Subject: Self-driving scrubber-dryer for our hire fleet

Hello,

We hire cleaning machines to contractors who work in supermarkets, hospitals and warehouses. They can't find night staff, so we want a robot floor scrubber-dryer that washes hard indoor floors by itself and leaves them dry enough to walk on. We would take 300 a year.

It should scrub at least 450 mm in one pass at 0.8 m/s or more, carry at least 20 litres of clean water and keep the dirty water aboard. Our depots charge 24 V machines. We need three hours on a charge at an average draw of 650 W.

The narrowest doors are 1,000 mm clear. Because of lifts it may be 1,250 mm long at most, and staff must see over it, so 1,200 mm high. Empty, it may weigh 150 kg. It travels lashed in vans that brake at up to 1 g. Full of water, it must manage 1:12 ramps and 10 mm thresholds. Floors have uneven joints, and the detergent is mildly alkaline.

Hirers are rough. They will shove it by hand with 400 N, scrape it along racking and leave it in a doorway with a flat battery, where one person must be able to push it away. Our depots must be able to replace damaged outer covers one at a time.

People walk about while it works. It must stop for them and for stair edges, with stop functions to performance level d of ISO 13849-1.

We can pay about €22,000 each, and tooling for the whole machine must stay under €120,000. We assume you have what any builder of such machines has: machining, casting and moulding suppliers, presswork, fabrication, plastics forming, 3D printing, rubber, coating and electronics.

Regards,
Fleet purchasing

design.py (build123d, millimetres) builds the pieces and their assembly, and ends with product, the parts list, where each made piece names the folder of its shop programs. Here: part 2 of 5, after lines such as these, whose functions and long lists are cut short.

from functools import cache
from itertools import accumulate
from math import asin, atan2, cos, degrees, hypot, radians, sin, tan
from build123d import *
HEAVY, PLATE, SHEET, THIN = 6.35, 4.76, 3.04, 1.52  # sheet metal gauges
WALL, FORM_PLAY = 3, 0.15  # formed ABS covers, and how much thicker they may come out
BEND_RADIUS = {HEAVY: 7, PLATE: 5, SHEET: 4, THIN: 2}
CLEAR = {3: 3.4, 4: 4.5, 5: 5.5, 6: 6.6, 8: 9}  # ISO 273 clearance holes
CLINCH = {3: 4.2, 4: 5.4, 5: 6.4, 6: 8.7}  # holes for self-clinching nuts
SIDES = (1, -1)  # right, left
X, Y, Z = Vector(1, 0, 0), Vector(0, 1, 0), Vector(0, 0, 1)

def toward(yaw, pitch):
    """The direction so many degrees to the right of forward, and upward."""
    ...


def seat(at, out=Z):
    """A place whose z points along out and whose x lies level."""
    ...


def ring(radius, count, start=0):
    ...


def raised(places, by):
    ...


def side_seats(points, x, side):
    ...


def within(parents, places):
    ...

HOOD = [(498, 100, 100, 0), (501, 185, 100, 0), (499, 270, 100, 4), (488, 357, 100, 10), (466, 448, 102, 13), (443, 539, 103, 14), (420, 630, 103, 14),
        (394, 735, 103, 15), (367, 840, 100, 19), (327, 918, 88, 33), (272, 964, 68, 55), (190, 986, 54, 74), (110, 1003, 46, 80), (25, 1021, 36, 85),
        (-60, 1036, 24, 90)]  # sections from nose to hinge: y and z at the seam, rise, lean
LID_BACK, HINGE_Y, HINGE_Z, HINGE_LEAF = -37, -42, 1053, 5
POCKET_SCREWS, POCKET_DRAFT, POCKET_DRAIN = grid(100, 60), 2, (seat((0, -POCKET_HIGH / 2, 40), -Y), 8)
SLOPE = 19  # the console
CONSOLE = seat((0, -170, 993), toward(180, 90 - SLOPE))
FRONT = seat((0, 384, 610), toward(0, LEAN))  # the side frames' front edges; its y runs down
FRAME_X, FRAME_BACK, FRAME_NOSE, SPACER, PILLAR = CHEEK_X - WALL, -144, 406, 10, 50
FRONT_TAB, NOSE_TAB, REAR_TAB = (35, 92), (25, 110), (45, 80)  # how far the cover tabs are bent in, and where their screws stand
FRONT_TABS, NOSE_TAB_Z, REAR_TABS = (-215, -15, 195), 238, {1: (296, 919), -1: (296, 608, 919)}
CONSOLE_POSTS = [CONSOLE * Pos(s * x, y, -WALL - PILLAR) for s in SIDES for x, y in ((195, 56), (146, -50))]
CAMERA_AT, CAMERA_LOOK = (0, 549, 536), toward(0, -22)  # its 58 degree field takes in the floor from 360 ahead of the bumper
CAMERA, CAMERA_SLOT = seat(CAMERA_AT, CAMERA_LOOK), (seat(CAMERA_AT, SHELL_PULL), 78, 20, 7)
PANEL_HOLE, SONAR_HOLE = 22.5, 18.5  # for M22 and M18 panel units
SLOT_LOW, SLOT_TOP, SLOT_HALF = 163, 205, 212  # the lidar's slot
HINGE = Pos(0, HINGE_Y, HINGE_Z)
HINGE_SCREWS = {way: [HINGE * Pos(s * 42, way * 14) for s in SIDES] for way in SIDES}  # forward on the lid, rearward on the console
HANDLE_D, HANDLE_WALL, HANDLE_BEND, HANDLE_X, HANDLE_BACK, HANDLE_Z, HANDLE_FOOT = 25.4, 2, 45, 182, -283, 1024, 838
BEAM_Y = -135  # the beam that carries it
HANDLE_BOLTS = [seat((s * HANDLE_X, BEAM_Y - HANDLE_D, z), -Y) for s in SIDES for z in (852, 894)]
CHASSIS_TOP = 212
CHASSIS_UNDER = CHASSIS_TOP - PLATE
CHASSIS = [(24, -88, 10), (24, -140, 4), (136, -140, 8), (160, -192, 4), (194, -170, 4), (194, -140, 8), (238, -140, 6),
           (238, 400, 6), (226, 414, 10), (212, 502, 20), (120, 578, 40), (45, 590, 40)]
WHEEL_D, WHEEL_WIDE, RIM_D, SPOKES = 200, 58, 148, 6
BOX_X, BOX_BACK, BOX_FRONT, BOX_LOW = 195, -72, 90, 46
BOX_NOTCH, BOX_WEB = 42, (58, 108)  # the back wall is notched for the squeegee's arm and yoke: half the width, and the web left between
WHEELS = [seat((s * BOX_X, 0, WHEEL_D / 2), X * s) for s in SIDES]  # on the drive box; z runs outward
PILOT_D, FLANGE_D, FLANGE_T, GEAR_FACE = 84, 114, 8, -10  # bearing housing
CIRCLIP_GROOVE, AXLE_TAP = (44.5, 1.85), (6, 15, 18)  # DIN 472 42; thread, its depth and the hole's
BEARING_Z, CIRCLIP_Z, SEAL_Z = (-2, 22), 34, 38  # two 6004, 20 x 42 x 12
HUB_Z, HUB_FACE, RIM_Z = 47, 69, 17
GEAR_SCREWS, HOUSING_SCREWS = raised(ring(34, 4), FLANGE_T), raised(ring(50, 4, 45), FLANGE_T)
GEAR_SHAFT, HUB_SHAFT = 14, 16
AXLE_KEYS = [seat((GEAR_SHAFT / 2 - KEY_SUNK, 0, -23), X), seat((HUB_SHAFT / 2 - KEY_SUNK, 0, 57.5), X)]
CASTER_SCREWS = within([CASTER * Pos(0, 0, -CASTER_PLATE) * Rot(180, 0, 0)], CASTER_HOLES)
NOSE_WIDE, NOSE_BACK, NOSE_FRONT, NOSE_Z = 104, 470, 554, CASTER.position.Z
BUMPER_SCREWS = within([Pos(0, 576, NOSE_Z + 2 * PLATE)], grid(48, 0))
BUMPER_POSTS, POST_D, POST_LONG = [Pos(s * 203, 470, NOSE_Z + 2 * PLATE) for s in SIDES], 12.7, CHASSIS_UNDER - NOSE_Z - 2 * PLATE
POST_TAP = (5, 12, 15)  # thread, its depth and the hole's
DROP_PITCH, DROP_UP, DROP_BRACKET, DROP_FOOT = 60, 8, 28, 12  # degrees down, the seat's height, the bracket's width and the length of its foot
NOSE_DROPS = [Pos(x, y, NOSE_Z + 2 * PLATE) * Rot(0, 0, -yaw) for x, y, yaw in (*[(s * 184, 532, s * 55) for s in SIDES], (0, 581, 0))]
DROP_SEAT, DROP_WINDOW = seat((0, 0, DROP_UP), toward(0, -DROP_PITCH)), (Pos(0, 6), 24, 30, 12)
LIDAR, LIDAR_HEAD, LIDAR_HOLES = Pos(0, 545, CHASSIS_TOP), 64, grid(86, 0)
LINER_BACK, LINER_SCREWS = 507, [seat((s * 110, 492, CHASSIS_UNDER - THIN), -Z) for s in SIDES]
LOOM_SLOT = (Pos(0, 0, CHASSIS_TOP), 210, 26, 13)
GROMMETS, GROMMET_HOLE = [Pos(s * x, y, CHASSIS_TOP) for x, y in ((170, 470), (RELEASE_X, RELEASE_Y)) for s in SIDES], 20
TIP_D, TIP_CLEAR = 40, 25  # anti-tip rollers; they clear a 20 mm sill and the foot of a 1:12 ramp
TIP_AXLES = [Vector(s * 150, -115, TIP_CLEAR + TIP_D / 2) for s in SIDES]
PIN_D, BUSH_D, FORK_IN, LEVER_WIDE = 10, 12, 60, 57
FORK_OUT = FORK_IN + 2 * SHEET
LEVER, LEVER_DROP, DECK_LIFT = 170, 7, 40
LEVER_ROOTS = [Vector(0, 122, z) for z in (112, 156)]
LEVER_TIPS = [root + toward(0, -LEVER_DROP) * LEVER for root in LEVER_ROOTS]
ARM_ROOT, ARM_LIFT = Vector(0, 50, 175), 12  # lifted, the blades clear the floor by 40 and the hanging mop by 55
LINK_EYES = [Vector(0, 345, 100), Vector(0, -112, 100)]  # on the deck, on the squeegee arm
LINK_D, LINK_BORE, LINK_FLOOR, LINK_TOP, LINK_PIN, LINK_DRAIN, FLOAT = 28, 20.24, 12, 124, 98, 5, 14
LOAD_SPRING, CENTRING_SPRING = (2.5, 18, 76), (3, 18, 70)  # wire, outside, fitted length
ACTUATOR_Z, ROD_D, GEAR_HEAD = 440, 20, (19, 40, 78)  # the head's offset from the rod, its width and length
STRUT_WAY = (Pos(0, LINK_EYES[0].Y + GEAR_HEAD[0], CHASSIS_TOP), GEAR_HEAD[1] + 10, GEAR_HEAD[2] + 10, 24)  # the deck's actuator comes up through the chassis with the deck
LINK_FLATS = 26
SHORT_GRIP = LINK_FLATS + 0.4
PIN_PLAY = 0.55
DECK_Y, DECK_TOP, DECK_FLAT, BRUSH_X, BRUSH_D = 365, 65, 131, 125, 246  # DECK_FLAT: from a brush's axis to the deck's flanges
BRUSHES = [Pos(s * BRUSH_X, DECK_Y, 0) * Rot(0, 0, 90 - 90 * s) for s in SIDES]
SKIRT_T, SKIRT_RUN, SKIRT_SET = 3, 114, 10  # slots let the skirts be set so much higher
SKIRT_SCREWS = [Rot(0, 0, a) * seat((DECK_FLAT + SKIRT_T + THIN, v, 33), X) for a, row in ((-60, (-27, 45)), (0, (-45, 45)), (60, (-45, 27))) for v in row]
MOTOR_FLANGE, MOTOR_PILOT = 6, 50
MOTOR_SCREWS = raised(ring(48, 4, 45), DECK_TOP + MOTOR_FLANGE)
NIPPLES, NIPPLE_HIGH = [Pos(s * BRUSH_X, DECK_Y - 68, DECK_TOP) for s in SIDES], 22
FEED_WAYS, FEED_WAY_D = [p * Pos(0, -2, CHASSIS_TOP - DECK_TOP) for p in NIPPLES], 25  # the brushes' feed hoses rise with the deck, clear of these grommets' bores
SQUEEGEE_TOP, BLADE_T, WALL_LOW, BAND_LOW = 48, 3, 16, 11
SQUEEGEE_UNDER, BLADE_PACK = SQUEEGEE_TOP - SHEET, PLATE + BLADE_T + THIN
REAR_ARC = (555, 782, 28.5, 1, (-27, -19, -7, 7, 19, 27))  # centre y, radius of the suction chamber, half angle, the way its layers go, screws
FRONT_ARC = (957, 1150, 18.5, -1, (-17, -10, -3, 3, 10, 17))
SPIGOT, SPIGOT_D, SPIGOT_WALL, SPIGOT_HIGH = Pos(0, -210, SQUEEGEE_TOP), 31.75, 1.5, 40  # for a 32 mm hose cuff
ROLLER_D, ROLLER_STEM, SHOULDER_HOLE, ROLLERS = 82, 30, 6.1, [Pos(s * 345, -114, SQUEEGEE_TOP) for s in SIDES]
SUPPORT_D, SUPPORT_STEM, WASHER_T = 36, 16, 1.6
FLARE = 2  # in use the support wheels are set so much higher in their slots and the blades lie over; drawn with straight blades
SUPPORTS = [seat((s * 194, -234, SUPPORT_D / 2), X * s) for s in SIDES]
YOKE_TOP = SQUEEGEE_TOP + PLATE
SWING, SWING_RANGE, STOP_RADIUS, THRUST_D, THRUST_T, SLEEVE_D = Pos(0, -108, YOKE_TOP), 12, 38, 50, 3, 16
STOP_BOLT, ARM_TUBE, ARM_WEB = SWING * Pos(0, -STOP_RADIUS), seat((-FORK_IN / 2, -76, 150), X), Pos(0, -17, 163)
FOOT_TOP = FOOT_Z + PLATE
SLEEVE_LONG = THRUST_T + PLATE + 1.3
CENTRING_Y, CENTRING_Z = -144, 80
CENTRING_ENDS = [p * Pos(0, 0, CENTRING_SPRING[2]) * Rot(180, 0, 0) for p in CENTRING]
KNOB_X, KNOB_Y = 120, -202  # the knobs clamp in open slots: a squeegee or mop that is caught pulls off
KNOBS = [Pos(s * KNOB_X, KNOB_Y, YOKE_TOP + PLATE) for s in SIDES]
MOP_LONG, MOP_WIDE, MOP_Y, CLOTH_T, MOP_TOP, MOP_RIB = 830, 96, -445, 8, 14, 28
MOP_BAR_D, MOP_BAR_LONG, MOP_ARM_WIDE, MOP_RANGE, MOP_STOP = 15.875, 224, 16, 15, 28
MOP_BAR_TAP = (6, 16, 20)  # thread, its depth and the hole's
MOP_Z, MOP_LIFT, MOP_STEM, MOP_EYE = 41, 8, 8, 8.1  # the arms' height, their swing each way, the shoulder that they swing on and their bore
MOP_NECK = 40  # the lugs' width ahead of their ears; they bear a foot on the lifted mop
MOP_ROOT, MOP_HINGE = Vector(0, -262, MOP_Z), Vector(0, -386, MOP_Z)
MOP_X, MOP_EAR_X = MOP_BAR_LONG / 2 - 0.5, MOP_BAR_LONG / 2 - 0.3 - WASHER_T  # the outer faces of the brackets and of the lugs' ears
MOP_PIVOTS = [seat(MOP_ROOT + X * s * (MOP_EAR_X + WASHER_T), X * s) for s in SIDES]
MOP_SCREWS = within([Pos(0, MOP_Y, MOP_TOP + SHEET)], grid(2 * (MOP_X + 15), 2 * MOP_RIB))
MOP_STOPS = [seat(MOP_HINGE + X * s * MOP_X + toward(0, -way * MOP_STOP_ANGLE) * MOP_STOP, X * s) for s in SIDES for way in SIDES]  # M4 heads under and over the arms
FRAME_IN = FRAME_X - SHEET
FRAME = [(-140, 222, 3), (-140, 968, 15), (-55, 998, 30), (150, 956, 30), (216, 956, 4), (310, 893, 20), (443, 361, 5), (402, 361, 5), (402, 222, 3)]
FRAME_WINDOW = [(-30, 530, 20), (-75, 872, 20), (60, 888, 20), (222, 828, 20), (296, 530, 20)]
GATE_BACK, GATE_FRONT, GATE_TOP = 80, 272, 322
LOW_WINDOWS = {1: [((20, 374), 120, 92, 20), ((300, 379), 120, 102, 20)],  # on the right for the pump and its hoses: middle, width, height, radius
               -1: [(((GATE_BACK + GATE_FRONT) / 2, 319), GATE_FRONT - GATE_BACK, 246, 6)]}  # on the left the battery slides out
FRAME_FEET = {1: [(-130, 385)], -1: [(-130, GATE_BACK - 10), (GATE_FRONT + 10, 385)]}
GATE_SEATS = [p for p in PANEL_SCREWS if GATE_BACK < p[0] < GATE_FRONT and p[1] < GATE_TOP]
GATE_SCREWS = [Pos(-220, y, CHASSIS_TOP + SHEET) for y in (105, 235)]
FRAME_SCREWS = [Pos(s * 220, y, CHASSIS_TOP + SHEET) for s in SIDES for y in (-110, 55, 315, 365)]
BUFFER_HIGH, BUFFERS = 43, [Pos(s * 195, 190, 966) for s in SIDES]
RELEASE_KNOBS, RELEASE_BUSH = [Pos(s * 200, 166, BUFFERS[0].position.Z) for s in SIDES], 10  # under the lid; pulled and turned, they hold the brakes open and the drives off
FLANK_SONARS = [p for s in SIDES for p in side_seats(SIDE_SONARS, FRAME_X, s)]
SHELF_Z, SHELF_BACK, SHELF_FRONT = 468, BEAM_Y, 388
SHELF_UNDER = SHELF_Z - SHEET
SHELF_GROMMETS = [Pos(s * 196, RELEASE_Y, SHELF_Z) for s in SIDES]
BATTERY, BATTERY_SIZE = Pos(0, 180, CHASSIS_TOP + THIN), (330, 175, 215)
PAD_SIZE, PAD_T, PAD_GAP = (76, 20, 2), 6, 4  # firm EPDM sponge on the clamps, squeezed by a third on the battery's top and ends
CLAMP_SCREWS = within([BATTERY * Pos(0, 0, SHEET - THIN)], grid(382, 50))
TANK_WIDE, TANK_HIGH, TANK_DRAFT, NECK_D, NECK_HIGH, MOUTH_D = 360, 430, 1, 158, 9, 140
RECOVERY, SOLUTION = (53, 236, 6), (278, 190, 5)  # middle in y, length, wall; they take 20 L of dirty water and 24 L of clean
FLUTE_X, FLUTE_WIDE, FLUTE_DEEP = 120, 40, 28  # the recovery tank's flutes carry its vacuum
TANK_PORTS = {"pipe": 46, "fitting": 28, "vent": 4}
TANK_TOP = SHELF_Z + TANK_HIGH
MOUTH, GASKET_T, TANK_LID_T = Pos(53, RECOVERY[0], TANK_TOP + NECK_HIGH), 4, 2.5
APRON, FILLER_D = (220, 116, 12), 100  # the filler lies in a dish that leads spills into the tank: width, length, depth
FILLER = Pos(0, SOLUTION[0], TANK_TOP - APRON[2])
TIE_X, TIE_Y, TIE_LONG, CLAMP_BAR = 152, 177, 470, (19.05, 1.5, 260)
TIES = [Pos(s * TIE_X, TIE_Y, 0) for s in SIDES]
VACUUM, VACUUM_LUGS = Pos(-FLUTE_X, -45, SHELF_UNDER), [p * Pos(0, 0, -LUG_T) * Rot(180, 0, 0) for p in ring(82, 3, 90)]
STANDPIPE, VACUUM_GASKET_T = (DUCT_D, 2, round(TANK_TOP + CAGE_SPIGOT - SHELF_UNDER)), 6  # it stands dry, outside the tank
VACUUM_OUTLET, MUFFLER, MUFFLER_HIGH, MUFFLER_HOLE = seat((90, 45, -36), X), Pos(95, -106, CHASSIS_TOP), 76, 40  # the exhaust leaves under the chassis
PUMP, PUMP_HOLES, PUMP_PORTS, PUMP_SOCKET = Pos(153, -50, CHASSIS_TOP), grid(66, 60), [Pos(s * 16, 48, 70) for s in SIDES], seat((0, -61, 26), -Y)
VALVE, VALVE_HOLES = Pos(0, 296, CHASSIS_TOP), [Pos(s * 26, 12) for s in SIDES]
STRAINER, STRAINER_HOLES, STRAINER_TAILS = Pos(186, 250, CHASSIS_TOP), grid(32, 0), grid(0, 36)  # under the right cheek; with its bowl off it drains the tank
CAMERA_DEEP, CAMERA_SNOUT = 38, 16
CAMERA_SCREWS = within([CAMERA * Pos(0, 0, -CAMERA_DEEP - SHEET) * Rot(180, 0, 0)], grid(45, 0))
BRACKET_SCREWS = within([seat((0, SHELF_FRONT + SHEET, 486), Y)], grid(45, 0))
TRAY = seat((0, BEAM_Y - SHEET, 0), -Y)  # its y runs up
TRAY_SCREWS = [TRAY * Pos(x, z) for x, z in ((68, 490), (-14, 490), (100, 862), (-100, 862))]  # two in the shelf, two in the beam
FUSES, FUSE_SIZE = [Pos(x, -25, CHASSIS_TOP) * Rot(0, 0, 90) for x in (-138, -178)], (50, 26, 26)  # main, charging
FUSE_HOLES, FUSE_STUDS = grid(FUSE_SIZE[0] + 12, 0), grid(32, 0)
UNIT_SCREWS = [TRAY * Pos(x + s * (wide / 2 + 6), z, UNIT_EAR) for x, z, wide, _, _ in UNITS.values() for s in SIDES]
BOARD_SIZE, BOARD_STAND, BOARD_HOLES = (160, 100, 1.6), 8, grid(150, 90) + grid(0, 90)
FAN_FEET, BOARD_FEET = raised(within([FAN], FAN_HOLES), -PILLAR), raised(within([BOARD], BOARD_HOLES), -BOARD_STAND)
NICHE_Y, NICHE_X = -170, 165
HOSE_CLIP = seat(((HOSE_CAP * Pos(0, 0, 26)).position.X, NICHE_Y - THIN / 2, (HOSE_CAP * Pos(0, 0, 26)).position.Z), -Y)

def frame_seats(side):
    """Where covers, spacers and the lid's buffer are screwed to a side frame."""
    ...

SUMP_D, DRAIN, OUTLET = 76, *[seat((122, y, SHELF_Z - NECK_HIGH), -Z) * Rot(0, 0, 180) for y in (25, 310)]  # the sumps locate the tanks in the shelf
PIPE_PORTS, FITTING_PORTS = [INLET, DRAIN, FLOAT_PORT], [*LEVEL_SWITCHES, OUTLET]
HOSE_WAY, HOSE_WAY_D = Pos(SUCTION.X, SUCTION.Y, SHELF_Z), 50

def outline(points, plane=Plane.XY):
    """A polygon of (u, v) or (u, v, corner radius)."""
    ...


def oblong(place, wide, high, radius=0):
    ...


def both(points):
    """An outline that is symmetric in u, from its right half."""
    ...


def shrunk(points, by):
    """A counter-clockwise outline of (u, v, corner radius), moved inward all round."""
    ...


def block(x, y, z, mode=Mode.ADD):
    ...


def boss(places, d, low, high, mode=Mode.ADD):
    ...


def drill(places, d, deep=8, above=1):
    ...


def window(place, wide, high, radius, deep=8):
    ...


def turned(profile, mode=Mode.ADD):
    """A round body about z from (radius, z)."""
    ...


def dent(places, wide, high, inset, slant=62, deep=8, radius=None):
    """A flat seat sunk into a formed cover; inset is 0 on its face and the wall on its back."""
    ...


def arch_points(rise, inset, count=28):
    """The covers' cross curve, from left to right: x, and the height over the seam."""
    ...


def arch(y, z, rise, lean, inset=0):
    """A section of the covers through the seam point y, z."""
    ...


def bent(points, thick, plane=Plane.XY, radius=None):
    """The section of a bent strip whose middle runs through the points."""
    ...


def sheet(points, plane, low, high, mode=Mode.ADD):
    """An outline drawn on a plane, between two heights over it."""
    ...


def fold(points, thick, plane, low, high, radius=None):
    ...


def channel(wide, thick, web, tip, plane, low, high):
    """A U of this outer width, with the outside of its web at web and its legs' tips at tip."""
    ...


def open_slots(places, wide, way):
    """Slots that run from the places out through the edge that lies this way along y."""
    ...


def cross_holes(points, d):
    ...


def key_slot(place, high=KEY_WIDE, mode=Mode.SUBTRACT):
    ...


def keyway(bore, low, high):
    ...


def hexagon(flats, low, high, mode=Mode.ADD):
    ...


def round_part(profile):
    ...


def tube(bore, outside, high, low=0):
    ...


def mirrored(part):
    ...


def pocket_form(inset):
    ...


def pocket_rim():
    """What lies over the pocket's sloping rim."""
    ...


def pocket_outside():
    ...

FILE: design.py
def make_pocket():
    with BuildPart() as pocket:
        add(pocket_outside())
        add(pocket_form(WALL), mode=Mode.SUBTRACT)
        add(pocket_rim(), mode=Mode.SUBTRACT)
        drill(POCKET_SCREWS, CLEAR[4], 1, WALL + 1)
        drill(POCKET_DRAIN[:1], POCKET_DRAIN[1])
    return pocket.part


def make_hose_niche():
    x = FRAME_IN - THIN / 2
    with BuildPart() as niche:
        fold([(NICHE_X, -222), (NICHE_X, NICHE_Y), (x - 18, NICHE_Y), (x, NICHE_Y + 18), (x, -118)], THIN, Plane.XY, 524, 886)
        block((230, 240), (BEAM_Y - 1, -110), (828, 890), Mode.SUBTRACT)
        drill([HOSE_CLIP], CLEAR[5])
        drill(HANDLE_BOLTS[:1], 20, 0, 15)  # a socket reaches the handle's nut
    return niche.part


# ================================================================ chassis, welded
def make_chassis_plate():
    with BuildPart() as plate:
        sheet(both(CHASSIS), Plane.XY, CHASSIS_UNDER, CHASSIS_TOP)
        drill(raised(BRUSHES, CHASSIS_TOP), 98)
        window(*STRUT_WAY)
        drill([LIDAR], LIDAR_HEAD + 2)
        window(*LOOM_SLOT)
        drill(GROMMETS, GROMMET_HOLE)
        drill(FEED_WAYS, FEED_WAY_D)
        drill(FRAME_SCREWS + GATE_SCREWS + CLAMP_SCREWS, CLINCH[6], 10)
        drill(raised(BUMPER_POSTS, POST_LONG + PLATE), CLEAR[5])
        drill(within([LIDAR], LIDAR_HOLES) + within([PUMP], PUMP_HOLES) + within([VALVE], VALVE_HOLES) + within(FUSES, FUSE_HOLES) + LINER_SCREWS, 4)
        drill(within([STRAINER], STRAINER_HOLES), CLEAR[5])
        drill(within([STRAINER], STRAINER_TAILS), 14)
        drill([MUFFLER], MUFFLER_HOLE)
    return plate.part


def make_drive_box():
    with BuildPart() as box:
        channel(2 * BOX_X, HEAVY, BOX_BACK, BOX_FRONT + 12, Plane.XY, BOX_LOW, CHASSIS_UNDER)
        for mouth, web in zip((0, CHASSIS_TOP), BOX_WEB):
            sheet(both([(BOX_NOTCH, mouth), (BOX_NOTCH, web, 8)]), Plane.XZ, 60, 80, Mode.SUBTRACT)
        drill(WHEELS, PILOT_D + 0.4)
        drill(within(WHEELS, HOUSING_SCREWS), 6, 16)
    return box.part


def make_tip_lug():
    wall, low = BOX_BACK - TIP_AXLES[0].Y, BOX_LOW + 2 - TIP_AXLES[0].Z
    with BuildPart() as lug:
        sheet([(wall, low), (wall, low + 55), (-12, 8, 10), (-12, -12, 10), (8, -12, 10)], Plane.YZ, -SHEET / 2, SHEET / 2)
        cross_holes([(0, 0, 0)], PIN_D + 0.2)
    return lug.part


def tip_roller_profile():
    r, bore, half = TIP_D / 2, PIN_D / 2 + 0.05, SHORT_GRIP / 2 - SHEET - 0.4
    return [(bore, -half), (r - 2, -half), (r, 2 - half), (r, half - 2), (r - 2, half), (bore, half)]


def make_tip_roller():
    return round_part(tip_roller_profile())


def make_box_wall():
    with BuildPart() as wall:
        block((HEAVY - BOX_X, BOX_X - HEAVY), (BOX_FRONT, BOX_FRONT + PLATE), (BOX_LOW + 20, CHASSIS_UNDER))
    return wall.part


def make_chassis_rib():
    back, low, foot, step = BOX_FRONT + PLATE, CHASSIS_UNDER - 32, NOSE_Z + PLATE, SLOT_LOW - 8
    with BuildPart() as rib:
        sheet([(back, CHASSIS_UNDER), (LINER_BACK - 4, CHASSIS_UNDER), (LINER_BACK - 4, step, 6), (NOSE_FRONT - 4, step, 6), (NOSE_FRONT - 4, foot), (NOSE_BACK + 4, foot),
               (NOSE_BACK - 20, low, 20), (back, low)], Plane.YZ, -PLATE / 2, PLATE / 2)
    return rib.part


def drop_windows(feet):
    middle, *sizes = DROP_WINDOW
    for foot in feet:
        window(foot * middle, *sizes, 12)


def make_nose_plate():
    half = NOSE_WIDE / 2 + 5
    with BuildPart() as nose:
        sheet(both([(half, NOSE_BACK, 4), (half, NOSE_FRONT, 4), (36, NOSE_FRONT, 4), (36, 590, 6)]), Plane.XY, NOSE_Z, NOSE_Z + PLATE)
        drill(CASTER_SCREWS, CLEAR[8], 10)
        drill(BUMPER_SCREWS, CLEAR[6], 11)
        drop_windows(NOSE_DROPS[2:])
    return nose.part


def make_lever_bracket():
    low, high = LEVER_ROOTS
    with BuildPart() as bracket:
        channel(FORK_OUT, SHEET, BOX_FRONT + PLATE, low.Y + 14, Plane.XY, low.Z - 14, high.Z + 14)
        fillet(bracket.edges().filter_by(Axis.X).group_by(Axis.Y)[-1], 8)
        cross_holes(LEVER_ROOTS, PIN_D)
    return bracket.part


def make_arm_bracket():
    with BuildPart() as bracket:
        channel(LEVER_WIDE, SHEET, CHASSIS_UNDER, ARM_ROOT.Z - 14, Plane.XZ, -ARM_ROOT.Y - 18, -ARM_ROOT.Y + 18)
        fillet(bracket.edges().filter_by(Axis.X).group_by(Axis.Z)[0], 8)
        cross_holes([ARM_ROOT], BUSH_D)
    return bracket.part


def make_battery_tray():
    wide, long, _ = BATTERY_SIZE
    with BuildPart() as tray:
        channel(long + 2 * THIN + 5, THIN, -THIN, 18, Plane.YZ, 2 - wide / 2, wide / 2 - 2)
        window(Pos(), wide - 70, long - 60, 15)
    return tray.part


def make_battery_clamp():
    x, foot, lip = BATTERY_SIZE[0] / 2 + PAD_GAP + SHEET / 2, SHEET / 2 - THIN, BATTERY_SIZE[2] + PAD_GAP + SHEET / 2
    with BuildPart() as clamp:
        fold([(x + 32, foot), (x, foot), (x, lip), (x - 34, lip)], SHEET, Plane.XZ, -40, 40)
        drill([BATTERY.inverse() * p for p in CLAMP_SCREWS], CLEAR[6])
    return clamp.part


def make_battery_pad():
    with BuildPart() as pad:
        extrude(oblong(Pos(), *PAD_SIZE), PAD_T)
    return pad.part


def make_battery_gate():
    x, foot = SHEET / 2 - FRAME_X, CHASSIS_TOP + SHEET / 2
    with BuildPart() as gate:
        fold([(x, GATE_TOP), (x, foot), (-208, foot)], SHEET, Plane.XZ, -GATE_BACK - 4, 4 - GATE_FRONT)
        fillet(gate.edges().filter_by(Axis.X).group_by(Axis.Z)[-1], 8)
        drill(GATE_SCREWS, CLEAR[6])
        drill(side_seats(GATE_SEATS, FRAME_X, -1), CLINCH[5])
        drill(FLANK_SONARS, SONAR_HOLE)
    return gate.part


def post_ends():
    return [Pos(0, 0, POST_LONG), Pos() * Rot(180, 0, 0)]


def make_bumper_post():
    with BuildPart() as post:
        boss([Pos()], POST_D, 0, POST_LONG)
        drill(post_ends(), *POST_TAP[:2])
        drill(post_ends(), 4.2, POST_TAP[2])
    return post.part


def nose_line(inset, z):
    """The nose's plan from one end of the bumper to the other."""
    return [Vector(p.X, HOOD[0][0] + p.Y + 2, z) for p in arch_points(HOOD[0][2], inset)[2:-2]]


def make_bumper_carrier():
    outer, inner = nose_line(-8, 0), nose_line(46, 0)
    with BuildPart() as carrier:
        with BuildSketch(Plane.XY.offset(NOSE_Z + PLATE)):
            with BuildLine():
                Spline(*outer)
                Spline(*inner)
                Line(outer[0], inner[0])
                Line(outer[-1], inner[-1])
            make_face()
        extrude(amount=PLATE, dir=Z)
        drill(BUMPER_SCREWS, CLEAR[6])
        drill(BUMPER_POSTS, CLEAR[5])
        drop_windows(NOSE_DROPS)
    return carrier.part


def make_sensor_bracket():
    """Its foot is welded on a level plate; its tongue rises forward, behind the sensor's seat."""
    half, slope = DROP_BRACKET / 2, toward(0, 90 - DROP_PITCH)
    tip = (DROP_SEAT * Pos(0, 0, -THIN / 2)).position + slope * half
    knee = tip - slope * (tip.Z - THIN / 2) / slope.Z
    with BuildPart() as bracket:
        fold([(knee.Y - DROP_FOOT, knee.Z), (knee.Y, knee.Z), (tip.Y, tip.Z)], THIN, Plane.YZ, -half, half)
        fillet(bracket.edges().filter_by(DROP_SEAT.z_axis).group_by(Axis.Y)[-1], 8)
        drill([DROP_SEAT], SONAR_HOLE, THIN + 1)
    return bracket.part


def make_lidar_liner():
    floor, top = SLOT_LOW - THIN / 2, CHASSIS_UNDER - THIN / 2
    with BuildPart() as liner:
        extrude(arch(HOOD[1][0], SLOT_LOW - THIN, *HOOD[1][2:], WALL + 1.5), THIN, dir=Z)
        block((-210, 210), (LINER_BACK + 6, 700), (0, 300), Mode.INTERSECT)
        fold([(LINER_BACK + 8, floor), (LINER_BACK, floor), (LINER_BACK, top - 4)], THIN, Plane.YZ, -210, 210)
        for screw in LINER_SCREWS:
            fold([(LINER_BACK, top - 8), (LINER_BACK, top), (LINER_BACK - 24, top)], THIN, Plane.YZ, screw.position.X - 20, screw.position.X + 20)
        drill(LINER_SCREWS, CLEAR[4])
    return liner.part


# ================================================================ wheel drives
def housing_profile():
    pilot, flange, groove, far = PILOT_D / 2, FLANGE_D / 2, CIRCLIP_GROOVE[0] / 2, CIRCLIP_Z + CIRCLIP_GROOVE[1]
    bore = 41.98 / 2  # 42 N7 for the 6004
    return [(18.5, GEAR_FACE), (pilot - 1, GEAR_FACE), (pilot, GEAR_FACE + 1), (pilot, 0), (flange, 0), (flange, FLANGE_T), (27, FLANGE_T), (27, 44), (26, 45),
            (21.8, 45), (bore, 44), (bore, far), (groove, far), (groove, CIRCLIP_Z), (bore, CIRCLIP_Z), (bore, BEARING_Z[0]), (18, BEARING_Z[0]), (18, GEAR_FACE + 0.5)]


def make_bearing_housing():
    with BuildPart() as housing:
        turned(housing_profile())
        drill(GEAR_SCREWS, CLEAR[5], 20)
        drill(HOUSING_SCREWS, CLEAR[6], 9)
    return housing.part


def axle_profile():
    gear, hub, end = GEAR_SHAFT / 2 - 0.01, HUB_SHAFT / 2 - 0.01, HUB_FACE - 0.5
    fit, collar = 20.01 / 2, (BEARING_Z[0] + 12, BEARING_Z[1])  # 20 k5 for the 6004
    return [(0, -35), (gear - 0.8, -35), (gear, -34.2), (gear, -3.5), (9.4, -3.5), (fit, -2.9), (fit, collar[0]), (12.5, collar[0]), (12.5, collar[1]), (fit, collar[1]),
            (fit, HUB_Z - 0.5), (9.6, HUB_Z), (hub, HUB_Z), (hub, end - 0.8), (hub - 0.8, end), (0, end)]


def make_axle():
    with BuildPart() as axle:
        turned(axle_profile())
        for place in AXLE_KEYS:
            key_slot(place)
        drill([Pos(0, 0, HUB_FACE - 0.5)], *AXLE_TAP[:2])
        drill([Pos(0, 0, HUB_FACE - 0.5)], 5, AXLE_TAP[2])
    return axle.part


def rim_profile():
    r, face, bore = RIM_D / 2, RIM_Z + WHEEL_WIDE - 2, HUB_SHAFT / 2
    return [(bore, HUB_Z + 0.5), (bore + 0.5, HUB_Z), (r - 6, HUB_Z), (r - 6, RIM_Z + 2), (r - 1, RIM_Z + 2), (r, RIM_Z + 3), (r, face - 1), (r - 1, face),
            (r - 5, face), (r - 9, HUB_FACE), (bore, HUB_FACE)]


def spoke_gap():
    return outline([(17, 0, 4.5), (61, -21, 5), (64, 0, 40), (61, 21, 5)], Plane.XY.offset(HUB_FACE + 5))


def make_wheel_rim():
    with BuildPart() as rim:
        turned(rim_profile())
        for place in ring(0, SPOKES):
            extrude(place * spoke_gap(), 30, dir=-Z, mode=Mode.SUBTRACT)
        keyway(HUB_SHAFT, HUB_Z - 1, HUB_FACE + 1)
    return rim.part


def make_hub_washer():
    return tube(CLEAR[6], 26, SHEET)


# ================================================================ lifts
def pin_profile(grip):
    r, groove = PIN_D / 2 - 0.03, -grip - PIN_PLAY
    return [(0, 2.5), (6.5, 2.5), (7, 2), (7, 0), (r, 0), (r, groove), (4, groove), (4, groove - 1.1), (r, groove - 1.1),  # DIN 6799 groove
            (r, groove - 2.8), (r - 0.7, groove - 3.5), (0, groove - 3.5)]


def make_long_pin():
    return round_part(pin_profile(FORK_OUT))


def make_short_pin():
    return round_part(pin_profile(SHORT_GRIP))


def link_spacer_profile():
    long = (FORK_IN - LINK_D) / 2 - 0.5
    return [(5.1, 0), (7.5, 0), (7.5, long), (5.1, long)]


def make_link_spacer():
    return round_part(link_spacer_profile())


def link_profile():
    r, bore = LINK_D / 2, LINK_BORE / 2
    return [(0, -11), (r - 1, -11), (r, -10), (r, LINK_TOP - 1), (r - 1, LINK_TOP), (bore + 0.5, LINK_TOP), (bore, LINK_TOP - 0.5), (bore, LINK_FLOOR), (0, LINK_FLOOR)]


def link_slot():
    return oblong(seat((0, 0, LINK_PIN), X), PIN_D + 0.1, PIN_D + 2 * FLOAT, PIN_D)


def make_slotted_link():
    with BuildPart() as link:
        turned(link_profile())
        for s in SIDES:
            block((s * LINK_FLATS / 2, s * LINK_D), (-9, 9), (2 * LINK_PIN - LINK_TOP, LINK_TOP), Mode.SUBTRACT)
        cross_holes([(0, 0, 0)], PIN_D)
        cross_holes([(0, 0, LINK_FLOOR + LINK_DRAIN / 2 + 0.5)], LINK_DRAIN)
        extrude(link_slot(), LINK_D, both=True, mode=Mode.SUBTRACT)
    return link.part


def coil(wire, outside, long):
    return tube(outside - 2 * wire, outside, long)


def make_load_spring():
    return coil(*LOAD_SPRING)


def make_centring_spring():
    return coil(*CENTRING_SPRING)


def make_lever():
    with BuildPart() as lever:
        channel(LEVER_WIDE, SHEET, 21, 0, Plane.XZ, -35, 35 - LEVER)
        for s in SIDES:
            extrude(oblong(seat((s * LEVER_WIDE / 2, LEVER / 2, 0), X * s), LEVER + 24, 24, 12), -SHEET)
        cross_holes([(0, 0, 0), (0, LEVER, 0)], BUSH_D)
    return lever.part


# ================================================================ brush deck
def make_deck_plate():
    flat = DECK_FLAT - SHEET - BEND_RADIUS[SHEET] - 1
    corner, middle = flat / cos(radians(30)), DECK_TOP - SHEET / 2
    plan = [(BRUSH_X, -corner, 10), (BRUSH_X + flat, -corner / 2), (BRUSH_X + flat, corner / 2), (BRUSH_X, corner, 10), (72, 112, 20), (32, 74, 20)]
    with BuildPart() as deck:
        sheet([(x, DECK_Y + y, *r) for x, y, *r in both(plan)], Plane.XY, DECK_TOP - SHEET, DECK_TOP)
        end, far = corner / 2 - 2, DECK_FLAT * tan(radians(30)) - SKIRT_RUN
        for brush in BRUSHES:
            for turn, low, high in ((-60, -end, -far), (0, -end, end), (60, far, end)):
                fold([(flat - 5, middle), (DECK_FLAT - SHEET / 2, middle), (DECK_FLAT - SHEET / 2, 22)], SHEET, Plane(brush * Rot(0, 0, turn) * Plane.XZ.location), low, high)
        drill(raised(BRUSHES, DECK_TOP), MOTOR_PILOT + 0.4)
        drill(within(BRUSHES, MOTOR_SCREWS), CLEAR[6], 10)
        drill(within(BRUSHES, SKIRT_SCREWS), CLEAR[5])
        drill(NIPPLES, 8.4)
    return deck.part


def make_deck_rib():
    with BuildPart() as rib:
        sheet(both([(190, 0), (190, 6, 3), (70, 25, 40)]), Plane.XZ, -SHEET / 2, SHEET / 2)
    return rib.part


def make_deck_cheek():
    top, eye = LEVER_TIPS[1], LINK_EYES[0]
    back, front = top.Y - 15, eye.Y + 15
    with BuildPart() as cheek:
        sheet([(back, DECK_TOP), (back, top.Z + 14, 10), (top.Y + 14, top.Z + 14, 10), (front, eye.Z + 10, 10), (front, DECK_TOP)], Plane.YZ, -SHEET / 2, SHEET / 2)
        cross_holes([*LEVER_TIPS, eye], PIN_D)
    return cheek.part


def deck_wrap(under, thick, low, high, slot=0):
    flat = DECK_FLAT + under + thick / 2
    half = flat * tan(radians(30))
    end = (flat - SKIRT_RUN * cos(radians(30)), half + SKIRT_RUN / 2)
    with BuildPart() as wrap:
        fold([(end[0], -end[1]), (flat, -half), (flat, half), end], thick, Plane.XY, low, high, radius=10 + under)
        for screw in SKIRT_SCREWS:
            window(screw * Pos(0, -slot / 2), CLEAR[5], CLEAR[5] + slot, CLEAR[5])
    return wrap.part


def make_deck_skirt():
    return deck_wrap(0, SKIRT_T, 3, DECK_TOP - 2, SKIRT_SET)


def make_skirt_strip():
    return deck_wrap(SKIRT_T, THIN, 20, 46)


# ================================================================ squeegee and mop
def make_arm_cheek():
    with BuildPart() as cheek:
        sheet([(64, 188, 12), (64, 161, 12), (-55, 147, 25), (-84, 118, 25), (-84, FOOT_TOP), (-155, FOOT_TOP), (-155, 95, 10), (-83, 169, 30)], Plane.YZ, -SHEET / 2, SHEET / 2)
        cross_holes([ARM_ROOT, LINK_EYES[1]], PIN_D + 0.2)
        cross_holes([(0, CENTRING_Y, CENTRING_Z)], CLEAR[6])
    return cheek.part


def make_arm_tube():
    return tube(HANDLE_D - 2 * HANDLE_WALL, HANDLE_D, FORK_IN)


def make_arm_web():
    with BuildPart() as web:
        extrude(oblong(Pos(), FORK_IN, 86), SHEET)
    return web.part


def make_arm_foot():
    with BuildPart() as foot:
        sheet(both([(40, THRUST_D / 2, 6), (40, -56, 6)]), Plane.XY, 0, PLATE)
        drill([Pos(0, 0, PLATE)], SLEEVE_D + 2)
        with BuildSketch():
            with BuildLine(mode=Mode.PRIVATE) as path:
                CenterArc((0, 0), STOP_RADIUS, -90 - SWING_RANGE + 0.4, 2 * SWING_RANGE - 0.8)
            SlotArc(path.wire(), 13.6)  # for the head of the stop bolt
        extrude(amount=PLATE, dir=Z, mode=Mode.SUBTRACT)
    return foot.part


def sleeve_profile():
    r = SLEEVE_D / 2 - 0.03
    return [(4.25, 0), (r - 0.5, 0), (r, 0.5), (r, SLEEVE_LONG), (14, SLEEVE_LONG), (14, SLEEVE_LONG + 3), (4.25, SLEEVE_LONG + 3)]


def make_swing_sleeve():
    return round_part(sleeve_profile())


def make_thrust_washer():
    return tube(SLEEVE_D + 0.4, THRUST_D, THRUST_T)


def make_yoke():
    tab, middle = FORK_OUT / 2 + CENTRING_SPRING[2] + PLATE / 2, SQUEEGEE_TOP + PLATE / 2
    with BuildPart() as yoke:
        sheet(both([(26, -80, 15), (66, -122, 5), (66, -168, 5), (136, -184, 10), (136, -218, 10), (100, -218, 15), (40, -184, 20)]), Plane.XY, SQUEEGEE_TOP, YOKE_TOP)
        fold(both([(tab, CENTRING_Z + 11), (tab, middle)]), PLATE, Plane.XZ, -CENTRING_Y - 13, -CENTRING_Y + 13, radius=7)
        drill([SWING, STOP_BOLT], 8.5)
        open_slots(KNOBS, CLEAR[8], -1)
        drill(CENTRING_ENDS, CLEAR[6])
    return yoke.part


def arc_layer(arc, under, thick):
    """Inner and outer radius of a layer that lies so far outside the suction chamber."""
    return sorted(arc[1] + arc[3] * depth for depth in (under, under + thick))


def arc_point(arc, out, angle, z=0):
    return Vector(0, arc[0], z) + toward(180 - angle, 0) * (arc[1] + arc[3] * out)


def band_screws(arc):
    return [seat(arc_point(arc, BLADE_PACK, a, 29), toward(180 - a, 0) * arc[3]) for a in arc[4]]


def curved_strip(arc, under, thick, low, hole, notches=()):
    inner, outer = arc_layer(arc, under, thick)
    start = Plane(Pos(0, arc[0]) * Rot(0, 0, -90 - arc[2]) * Plane.XZ.location)
    with BuildPart() as strip:
        revolve(outline([(inner, low), (outer, low), (outer, SQUEEGEE_UNDER), (inner, SQUEEGEE_UNDER)], start), Axis((0, arc[0], 0), Z), 2 * arc[2])
        drill(band_screws(arc), hole, BLADE_PACK + 1)
        for angle in notches:
            window(seat(arc_point(arc, under, angle), toward(180 - angle, 0)), 6, 16, 0)
    return strip.part


def make_rear_wall():
    return curved_strip(REAR_ARC, 0, PLATE, WALL_LOW, 4)


def make_front_wall():
    return curved_strip(FRONT_ARC, 0, PLATE, WALL_LOW, 4)


def make_rear_blade():
    return curved_strip(REAR_ARC, PLATE, BLADE_T, 0, CLEAR[4])


def make_front_blade():
    return curved_strip(FRONT_ARC, PLATE, BLADE_T, 0, CLEAR[4], notches=range(-14, 15, 4))  # notches let air and water in


def make_rear_band():
    return curved_strip(REAR_ARC, PLATE + BLADE_T, THIN, BAND_LOW, CLEAR[4])


def make_front_band():
    return curved_strip(FRONT_ARC, PLATE + BLADE_T, THIN, BAND_LOW, CLEAR[4])


def make_squeegee_top():
    rear, front = ([arc_point(arc, BLADE_PACK, s * arc[2]) for s in (-1, 0, 1)] for arc in (REAR_ARC, FRONT_ARC))
    with BuildPart() as top:
        with BuildSketch(Plane.XY.offset(SQUEEGEE_UNDER)):
            with BuildLine():
                ThreePointArc(*rear)
                ThreePointArc(*front)
                Line(rear[0], front[0])
                Line(rear[2], front[2])
            make_face()
            with Locations(*[(p.position.X, p.position.Y - 8) for p in ROLLERS]):
                RectangleRounded(30, 42, 10)
            with Locations(*[(p.position.X, p.position.Y + 9) for p in SUPPORTS]):
                RectangleRounded(20, 48, 5)
        extrude(amount=SHEET, dir=Z)
        drill([SPIGOT], SPIGOT_D - 2 * SPIGOT_WALL)
        drill(KNOBS, CLEAR[8], 16)
        drill(ROLLERS, SHOULDER_HOLE)
    return top.part


def make_suction_spigot():
    return tube(SPIGOT_D - 2 * SPIGOT_WALL, SPIGOT_D, SPIGOT_HIGH)


def make_wheel_lug():
    with BuildPart() as lug:
        sheet(both([(11, SQUEEGEE_UNDER - SUPPORT_D / 2), (11, -10, 9)]), Plane.XY, -SHEET, 0)
        window(Pos(0, FLARE), CLEAR[6], CLEAR[6] + 6, CLEAR[6])
    return lug.part


def roller_profile():
    r = ROLLER_D / 2
    return [(4.05, 0), (9, 0), (9, 4), (r - 3, 4), (r, 7), (r, 17), (r - 3, 20), (6.5, 20), (6.5, ROLLER_STEM - 0.3), (4.05, ROLLER_STEM - 0.3)]


def make_wall_roller():
    return round_part(roller_profile())


def support_profile():
    r, wide = SUPPORT_D / 2, SUPPORT_STEM - 0.2
    return [(4.05, 0.2), (r - 2, 0.2), (r, 2.2), (r, wide - 2), (r - 2, wide), (4.05, wide)]


def make_support_wheel():
    return round_part(support_profile())


def make_right_mop_lug():
    """Its foot lies over the arm, and stops it both ways."""
    x, z, y, lift = MOP_EAR_X - PLATE / 2, YOKE_TOP + PLATE / 2, MOP_ROOT.Y, radians(MOP_LIFT)
    inner, outer = MOP_EAR_X + BEND_RADIUS[PLATE] + 0.5, KNOB_X + 15
    back = y - (YOKE_TOP - MOP_Z - MOP_ARM_WIDE / 2 / cos(lift)) / tan(lift)
    with BuildPart() as lug:
        sheet([(outer + 5, KNOB_Y + 12, 4), (inner + MOP_NECK, KNOB_Y - 18, 15), (inner + MOP_NECK, y + 4, 15), (outer - 3, back, 6), (inner, back), (inner, KNOB_Y - 34, 10),
               (KNOB_X - 15, KNOB_Y - 18, 10), (KNOB_X - 15, KNOB_Y + 12, 4)], Plane.XY, YOKE_TOP, YOKE_TOP + PLATE)
        fold([(x, MOP_Z - 10), (x, z), (outer - 5, z)], PLATE, Plane.XZ, -y - 10, -y + 10)
        open_slots(KNOBS[:1], CLEAR[8], 1)
        drill(MOP_PIVOTS[:1], 6)
    return lug.part


def make_left_mop_lug():
    return mirrored(make_right_mop_lug())


def make_mop_arm():
    long, half, lift = MOP_ROOT.Y - MOP_HINGE.Y, MOP_ARM_WIDE / 2, radians(MOP_LIFT)
    tail = (YOKE_TOP - MOP_Z - half * cos(lift)) / sin(lift)
    with BuildPart() as arm:
        sheet([(tail, half), (tail, -half, 6), (-long - 10, -half, 7), (-long - 10, half, 7)], Plane.YZ, -HEAVY / 2, HEAVY / 2)
        cross_holes([(0, 0, 0)], MOP_EYE)
        cross_holes([(0, -long, 0)], CLEAR[6])
    return arm.part


def mop_bar_ends():
    return [seat(X * s * MOP_BAR_LONG / 2, X * s) for s in SIDES]

def make_mop_bar():
    with BuildPart() as bar:
        boss([seat((0, 0, 0), X)], MOP_BAR_D, -MOP_BAR_LONG / 2, MOP_BAR_LONG / 2)
        drill(mop_bar_ends(), *MOP_BAR_TAP[:2])
        drill(mop_bar_ends(), 5, MOP_BAR_TAP[2])
    return bar.part


def make_right_mop_bracket():
    x, z, back = MOP_X - SHEET / 2, MOP_TOP + SHEET / 2, MOP_Y - 40
    y = MOP_HINGE.Y
    with BuildPart() as bracket:
        fold([(x, 26), (x, z), (MOP_X + 23, z)], SHEET, Plane.XZ, -back, -MOP_Y - 40)
        sheet([(back, 23), (back, 33, 4), (y - 38, 33, 10), (y - 10, 58, 10), (y + 30, 70, 7), (y + 30, 15, 7), (y + 12, 15, 6), (y - 2, 23, 6)], Plane.YZ, MOP_X - SHEET, MOP_X)
        drill([seat(MOP_HINGE + X * MOP_X, X)], MOP_BAR_D + 0.325)
        drill(MOP_STOPS[:2], CLEAR[4])
        drill(MOP_SCREWS[:2], CLEAR[4])
    return bracket.part


def make_left_mop_bracket():
    return mirrored(make_right_mop_bracket())


def mop_section():
    edge, high = MOP_WIDE / 2, MOP_TOP - CLOTH_T
    return both([(edge, 0), (edge, 4), (edge - 2.5, 4), (edge - 4, 2.5), (MOP_RIB + 6, 2.5), (MOP_RIB + 4, high), (MOP_RIB - 4, high), (MOP_RIB - 6, 2.5)])


def make_mop_plate():
    with BuildPart() as plate:
        sheet(mop_section(), Plane.YZ, -MOP_LONG / 2, MOP_LONG / 2)
        drill([Pos(0, -MOP_Y, -CLOTH_T) * p for p in MOP_SCREWS], 4, 10)
    return plate.part


def make_mop_cloth():
    with BuildPart() as cloth:
        extrude(oblong(Pos(), MOP_LONG + 8, MOP_WIDE + 6, 6), CLOTH_T)
    return cloth.part


# ================================================================ upper frame, welded
def side_frame(side):
    """Either side's frame, drawn on the right."""
    x = FRAME_X - SHEET / 2

    def tab(edge, way, angle, reach):
        """A cover tab; edge is a plane through the frame's edge whose y runs on along the frame."""
        start = -way * SHEET / 2 * tan(radians(angle / 2))
        fold([(x, -way * 12), (x, start), (x - (reach + 9) * sin(radians(angle)), start + way * (reach + 9) * cos(radians(angle)))], SHEET, edge, -13, 13)

    with BuildPart() as frame:
        sheet(FRAME, Plane.YZ, FRAME_IN, FRAME_X)
        sheet(FRAME_WINDOW, Plane.YZ, 230, 250, Mode.SUBTRACT)
        for middle, *sizes in LOW_WINDOWS[side]:
            window(seat((x, *middle), X), *sizes)
        for back, front in FRAME_FEET[side]:
            fold([(x, 230), (x, CHASSIS_TOP + SHEET / 2), (208, CHASSIS_TOP + SHEET / 2)], SHEET, Plane.XZ, -back, -front)
        top = BUFFERS[0].position - Z * SHEET / 2
        fold([(x, 950), (x, top.Z), (top.X - 11, top.Z)], SHEET, Plane.XZ, -top.Y - 13, -top.Y + 35)
        for v in FRONT_TABS:
            tab(Plane(FRONT * Pos(0, v) * Rot(90, 0, 0)), 1, *FRONT_TAB)
        tab(Plane((0, FRAME_NOSE, NOSE_TAB_Z)), 1, *NOSE_TAB)
        for z in REAR_TABS[side]:
            tab(Plane((0, FRAME_BACK, z)), -1, *REAR_TAB)
        drill(FRAME_SCREWS, CLEAR[6])
        drill(FLANK_SONARS, SONAR_HOLE)
        drill(RELEASE_KNOBS, RELEASE_BUSH + 0.5)
        drill([seat(*[(side * v.X, v.Y, v.Z) for v in (p.position, Plane(p).z_dir)]) for p in frame_seats(side)], CLINCH[5], 4)
    return frame.part


def make_right_frame():
    return side_frame(1)


def make_left_frame():
    return mirrored(side_frame(-1))


def make_shelf():
    z = SHELF_Z - SHEET / 2
    back, front = SHELF_BACK + SHEET / 2, SHELF_FRONT - SHEET / 2
    with BuildPart() as shelf:
        block((-FRAME_IN, FRAME_IN), (SHELF_BACK + 9, SHELF_FRONT - 9), (SHELF_UNDER, SHELF_Z))
        fold([(back, 502), (back, z), (back + 20, z)], SHEET, Plane.YZ, -118, 118)
        fold([(front, 498), (front, z), (front - 20, z)], SHEET, Plane.YZ, -185, 185)
        drill([HOSE_WAY], HOSE_WAY_D)
        drill(SHELF_GROMMETS, GROMMET_HOLE)
        drill([VACUUM], TANK_PORTS["pipe"], 1, 4)
        drill([DRAIN, OUTLET], SUMP_D + 0.6, 10)
        drill(TRAY_SCREWS, CLINCH[5])
        drill(BRACKET_SCREWS, CLINCH[4])
        drill(raised(TIES, SHELF_Z), 6)
        drill(raised(FRAME_SCREWS + GATE_SCREWS + CLAMP_SCREWS[2:], SHELF_Z - CHASSIS_TOP), 14)  # a driver reaches the screws below
    return shelf.part


def make_actuator_lug():
    with BuildPart() as lug:
        sheet(both([(14, SHELF_UNDER - ACTUATOR_Z), (12, -11, 10)]), Plane.YZ, -SHEET / 2, SHEET / 2)
        cross_holes([(0, 0, 0)], PIN_D + 0.2)
    return lug.part


def make_rear_beam():
    y = BEAM_Y + PLATE / 2
    with BuildPart() as beam:
        fold([(y, 838), (y, 924), (y + 28, 924)], PLATE, Plane.YZ, -FRAME_IN, FRAME_IN)
        drill(HANDLE_BOLTS, CLEAR[6], 32)
        drill(TRAY_SCREWS, CLINCH[5], 10)
        drill(FAN_FEET, CLEAR[8], 10)  # room for the tray's nuts
    return beam.part


def make_console_plate():
    plane = Plane(CONSOLE).offset(-WALL - PILLAR)
    start, top = plane.from_local_coords((0, 45, -PLATE / 2)), HINGE_Z - WALL - PLATE / 2
    knee = (HINGE_Y + 3, start.Z + (HINGE_Y + 3 - start.Y) * tan(radians(SLOPE)))
    with BuildPart() as plate:
        sheet(both([(FRAME_IN, 75), (FRAME_IN, 23), (164, 23, 4), (164, -61, 6), (130, -61, 6), (130, 23, 6)]), plane, -PLATE, 0)
        fold([(start.Y, start.Z), knee, (knee[0], top), (HINGE_Y - 23, top)], PLATE, Plane.YZ, -55, 55)
        drill(CONSOLE_POSTS + HINGE_SCREWS[-1], CLINCH[5], 10)
    return plate.part


def make_hinge_plate():
    with BuildPart() as plate:
        extrude(oblong(Pos(0, 16.5), 120, 21, 4), -SHEET)
        drill([HINGE.inverse() * p for p in HINGE_SCREWS[1]], CLEAR[5])
    return plate.part


def handle_plug_profile():
    r = HANDLE_D / 2 - HANDLE_WALL - 0.15  # it fills the leg where the bolts clamp
    return [(0, -3), (11.5, -3), (12.5, -2), (12.5, 0), (r, 0), (r, 67), (r - 1, 68), (0, 68)]


def make_handle_plug():
    with BuildPart() as plug:
        turned(handle_plug_profile())
        drill([seat((0, 0, p.position.Z - HANDLE_FOOT), Y) for p in HANDLE_BOLTS[:2]], CLEAR[6], 12, 12)
    return plug.part


def make_camera_bracket():
    y, z = SHELF_FRONT + SHEET / 2, 504
    top = (CAMERA * Pos(0, -12, -CAMERA_DEEP - SHEET / 2)).position
    with BuildPart() as bracket:
        fold([(y, 477), (y, z), (top.Y + (top.Z - z) * CAMERA_LOOK.Z / CAMERA_LOOK.Y, z), (top.Y, top.Z)], SHEET, Plane.YZ, -32, 32)
        drill(BRACKET_SCREWS + CAMERA_SCREWS, CLEAR[4])
    return bracket.part


def make_electronics_tray():
    with BuildPart() as tray:
        corners = [(162, 916), (-162, 916), (-162, 432), (-28, 432), (-28, 478), (82, 478), (82, 432), (118, 432), (118, 522), (162, 522)]
        sheet([(*p, 6) for p in corners], Plane(TRAY), -SHEET, 0)
        drill(TRAY_SCREWS, CLEAR[5])
        drill(UNIT_SCREWS + FAN_FEET, CLINCH[4])
        drill(BOARD_FEET, CLINCH[3])
    return tray.part


def make_control_board():
    with BuildPart() as board:
        extrude(oblong(Pos(), *BOARD_SIZE[:2]), BOARD_SIZE[2])
        drill(BOARD_HOLES, 3.2, 1, 3)
    return board.part


# ================================================================ tanks
def recovery_plan():
    """The tank at its parting: flutes in both long walls, and a nook for the standpipe."""
    y, long, _ = RECOVERY
    back, front, half, nook = y - long / 2, y + long / 2, TANK_WIDE / 2, VACUUM.position + (26, 26, 0)

    def flute(x, wall, way):
        return [(x - way * u, wall + way * v, radius) for u, v, radius in both([(FLUTE_WIDE / 2, 0, 14), (FLUTE_WIDE / 2 - 6, FLUTE_DEEP, 13)])]

    return [(-half, nook.Y, 25), (nook.X, nook.Y, 26), (nook.X, back, 14), *flute(0, back, 1), *flute(FLUTE_X, back, 1), (half, back, 25), (half, front, 25),
            *[p for x in (FLUTE_X, 0, -FLUTE_X) for p in flute(x, front, -1)], (-half, front, 25)]


def tank_neck(place, d, inset):
    """A cone that stands out of a tank's roof or floor; the place lies on its flat, of diameter d."""
    radius = d / 2 - inset * tan(radians(22.5))
    with Locations(place * Pos(0, 0, -inset - NECK_HIGH / 2)):
        Cone(radius + NECK_HIGH, radius, NECK_HIGH)


def tank_rows(inset):
    """A tank's floor, parting and roof: the height, and how far the wall stands in there."""
    slim = (TANK_HIGH / 2 - inset) * tan(radians(TANK_DRAFT))
    return (SHELF_Z + inset, slim + inset), (SHELF_Z + TANK_HIGH / 2, inset), (TANK_TOP - inset, slim + inset)


def recovery_form(inset):
    with BuildPart() as form:
        loft([outline(shrunk(recovery_plan(), less), Plane.XY.offset(z)) for z, less in tank_rows(inset)], ruled=True)
        fillet(form.edges().group_by(Axis.Z)[0] + form.edges().group_by(Axis.Z)[-1], 9 - inset)
        tank_neck(MOUTH, NECK_D, inset)
        tank_neck(DRAIN, SUMP_D - 2 * NECK_HIGH, inset)
    return form.part


def make_recovery_tank():
    with BuildPart() as tank:
        add(recovery_form(0))
        add(recovery_form(RECOVERY[2]), mode=Mode.SUBTRACT)
        drill([MOUTH], MOUTH_D)
        drill(PIPE_PORTS, TANK_PORTS["pipe"])
        drill(FITTING_PORTS[:1], TANK_PORTS["fitting"])
    return tank.part


def solution_form(inset):
    y, long, _ = SOLUTION
    with BuildPart() as form:
        loft([oblong(Pos(0, y, z), TANK_WIDE - 2 * less, long - 2 * less, 25 - less) for z, less in tank_rows(inset)], ruled=True)
        fillet(form.edges().group_by(Axis.Z)[0] + form.edges().group_by(Axis.Z)[-1], 13 - inset)
        boss([Pos(x, y + s * (long / 2 + 22)) for x in (-FLUTE_X, 0, FLUTE_X) for s in SIDES], 60 + 2 * inset, SHELF_Z - 1, TANK_TOP + 1, Mode.SUBTRACT)  # stiffening flutes
        dent([FILLER], *APRON[:2], inset, slant=45, deep=APRON[2] + 1, radius=40)
        tank_neck(OUTLET, SUMP_D - 2 * NECK_HIGH, inset)
    return form.part


def make_solution_tank():
    with BuildPart() as tank:
        add(solution_form(0))
        add(solution_form(SOLUTION[2]), mode=Mode.SUBTRACT)
        drill([FILLER], FILLER_D)
        drill(FITTING_PORTS[1:], TANK_PORTS["fitting"])
        drill([FILLER * Pos(85, 0)], TANK_PORTS["vent"])
    return tank.part


def tank_lid_line():
    """The middle of the lid's wall: a grip, a dish that enters the mouth, and the sealing flange."""
    z = TANK_LID_T / 2
    return [(0, z - 2), (14, z - 2), (22, -16), (MOUTH_D / 2 - 7, -16), (MOUTH_D / 2 - 1, z), (NECK_D / 2 + 3, z)]


def make_tank_lid():
    with BuildPart() as lid:
        revolve(bent(tank_lid_line(), TANK_LID_T, Plane.XZ, 3), Axis.Z)
    return lid.part


def make_lid_gasket():
    return tube(MOUTH_D + 2, NECK_D, GASKET_T)


def make_vacuum_gasket():
    return tube(STANDPIPE[0] - 2 * STANDPIPE[1], 90, 0, -VACUUM_GASKET_T)  # it seals on the shelf and carries the standpipe


def make_standpipe():
    d, wall, long = STANDPIPE
    return tube(d - 2 * wall, d, long)


def make_clamp_bar():
    side, wall, long = CLAMP_BAR
    with BuildPart() as bar:
        block((-side / 2, side / 2), (-long / 2, long / 2), (0, side))
        block((wall - side / 2, side / 2 - wall), (-long, long), (wall, side - wall), Mode.SUBTRACT)
        drill([Pos(0, 0, side)], CLEAR[6], side + 1)
    return bar.part


# ================================================================ bought: standard parts
CAP_HEAD = {3: (5.5, 2.5), 4: (7, 3), 5: (8.5, 4), 6: (10, 5), 8: (13, 6)}  # ISO 4762: head, key
BUTTON_HEAD = {4: (7.6, 2.2, 2.5), 5: (9.5, 2.75, 3), 6: (10.5, 3.3, 4), 8: (14, 4.4, 5)}  # ISO 7380: head, height, key
SPACER_STUD = {3: 6, 4: 6, 5: 8}
LOCK_NUT = {4: (7, 3.2, 5), 5: (8, 4.7, 6.2), 6: (10, 5.2, 7), 8: (13, 6.8, 9.2)}  # ISO 10511: flats, hexagon, height


def cap_screw(d, long):
    head, key = CAP_HEAD[d]
    with BuildPart() as screw:
        turned([(0, -long), (d / 2, -long), (d / 2, 0), (head / 2, 0), (head / 2, d), (0, d)])
        hexagon(key, d / 2, d, Mode.SUBTRACT)
    return screw.part


def button_screw(d, long):
    head, high, key = BUTTON_HEAD[d]
    with BuildPart() as screw:
        turned([(0, -long), (d / 2, -long), (d / 2, 0), (head / 2, 0), (head / 2, 0.15 * high), (0.45 * head, 0.4 * high), (0.23 * head, high), (0, high)])
        hexagon(key, high / 3, high, Mode.SUBTRACT)
    return screw.part


def nut(d, flats, high, collar=0):
    with BuildPart() as part:
        hexagon(flats, 0, high)
        if collar:
            boss([Pos()], flats - 1, high, collar)
        drill([Pos()], d, 1, 20)
    return part.part


def make_flange_nut():
    with BuildPart() as part:
        hexagon(10, 0, 6)
        boss([Pos()], 14.2, 0, 1.1)
        drill([Pos()], 6, 1, 7)
    return part.part


def clinch_nut(d):
    body, high = {3: (6.3, 1.5), 4: (7.9, 2), 5: (8.7, 2), 6: (11, 4)}[d]
    return round_part([(d / 2, -0.9), (CLINCH[d] / 2, -0.9), (CLINCH[d] / 2, 0), (body / 2, 0), (body / 2, high), (d / 2, high)])


def spacer(d, flats, long):
    """A hexagon spacer with a stud below and a tapped hole above."""
    with BuildPart() as part:
        hexagon(flats, 0, long)
        boss([Pos()], d, -SPACER_STUD[d], 0)
        drill([Pos(0, 0, long)], d, min(long - 2, 10))
    return part.part
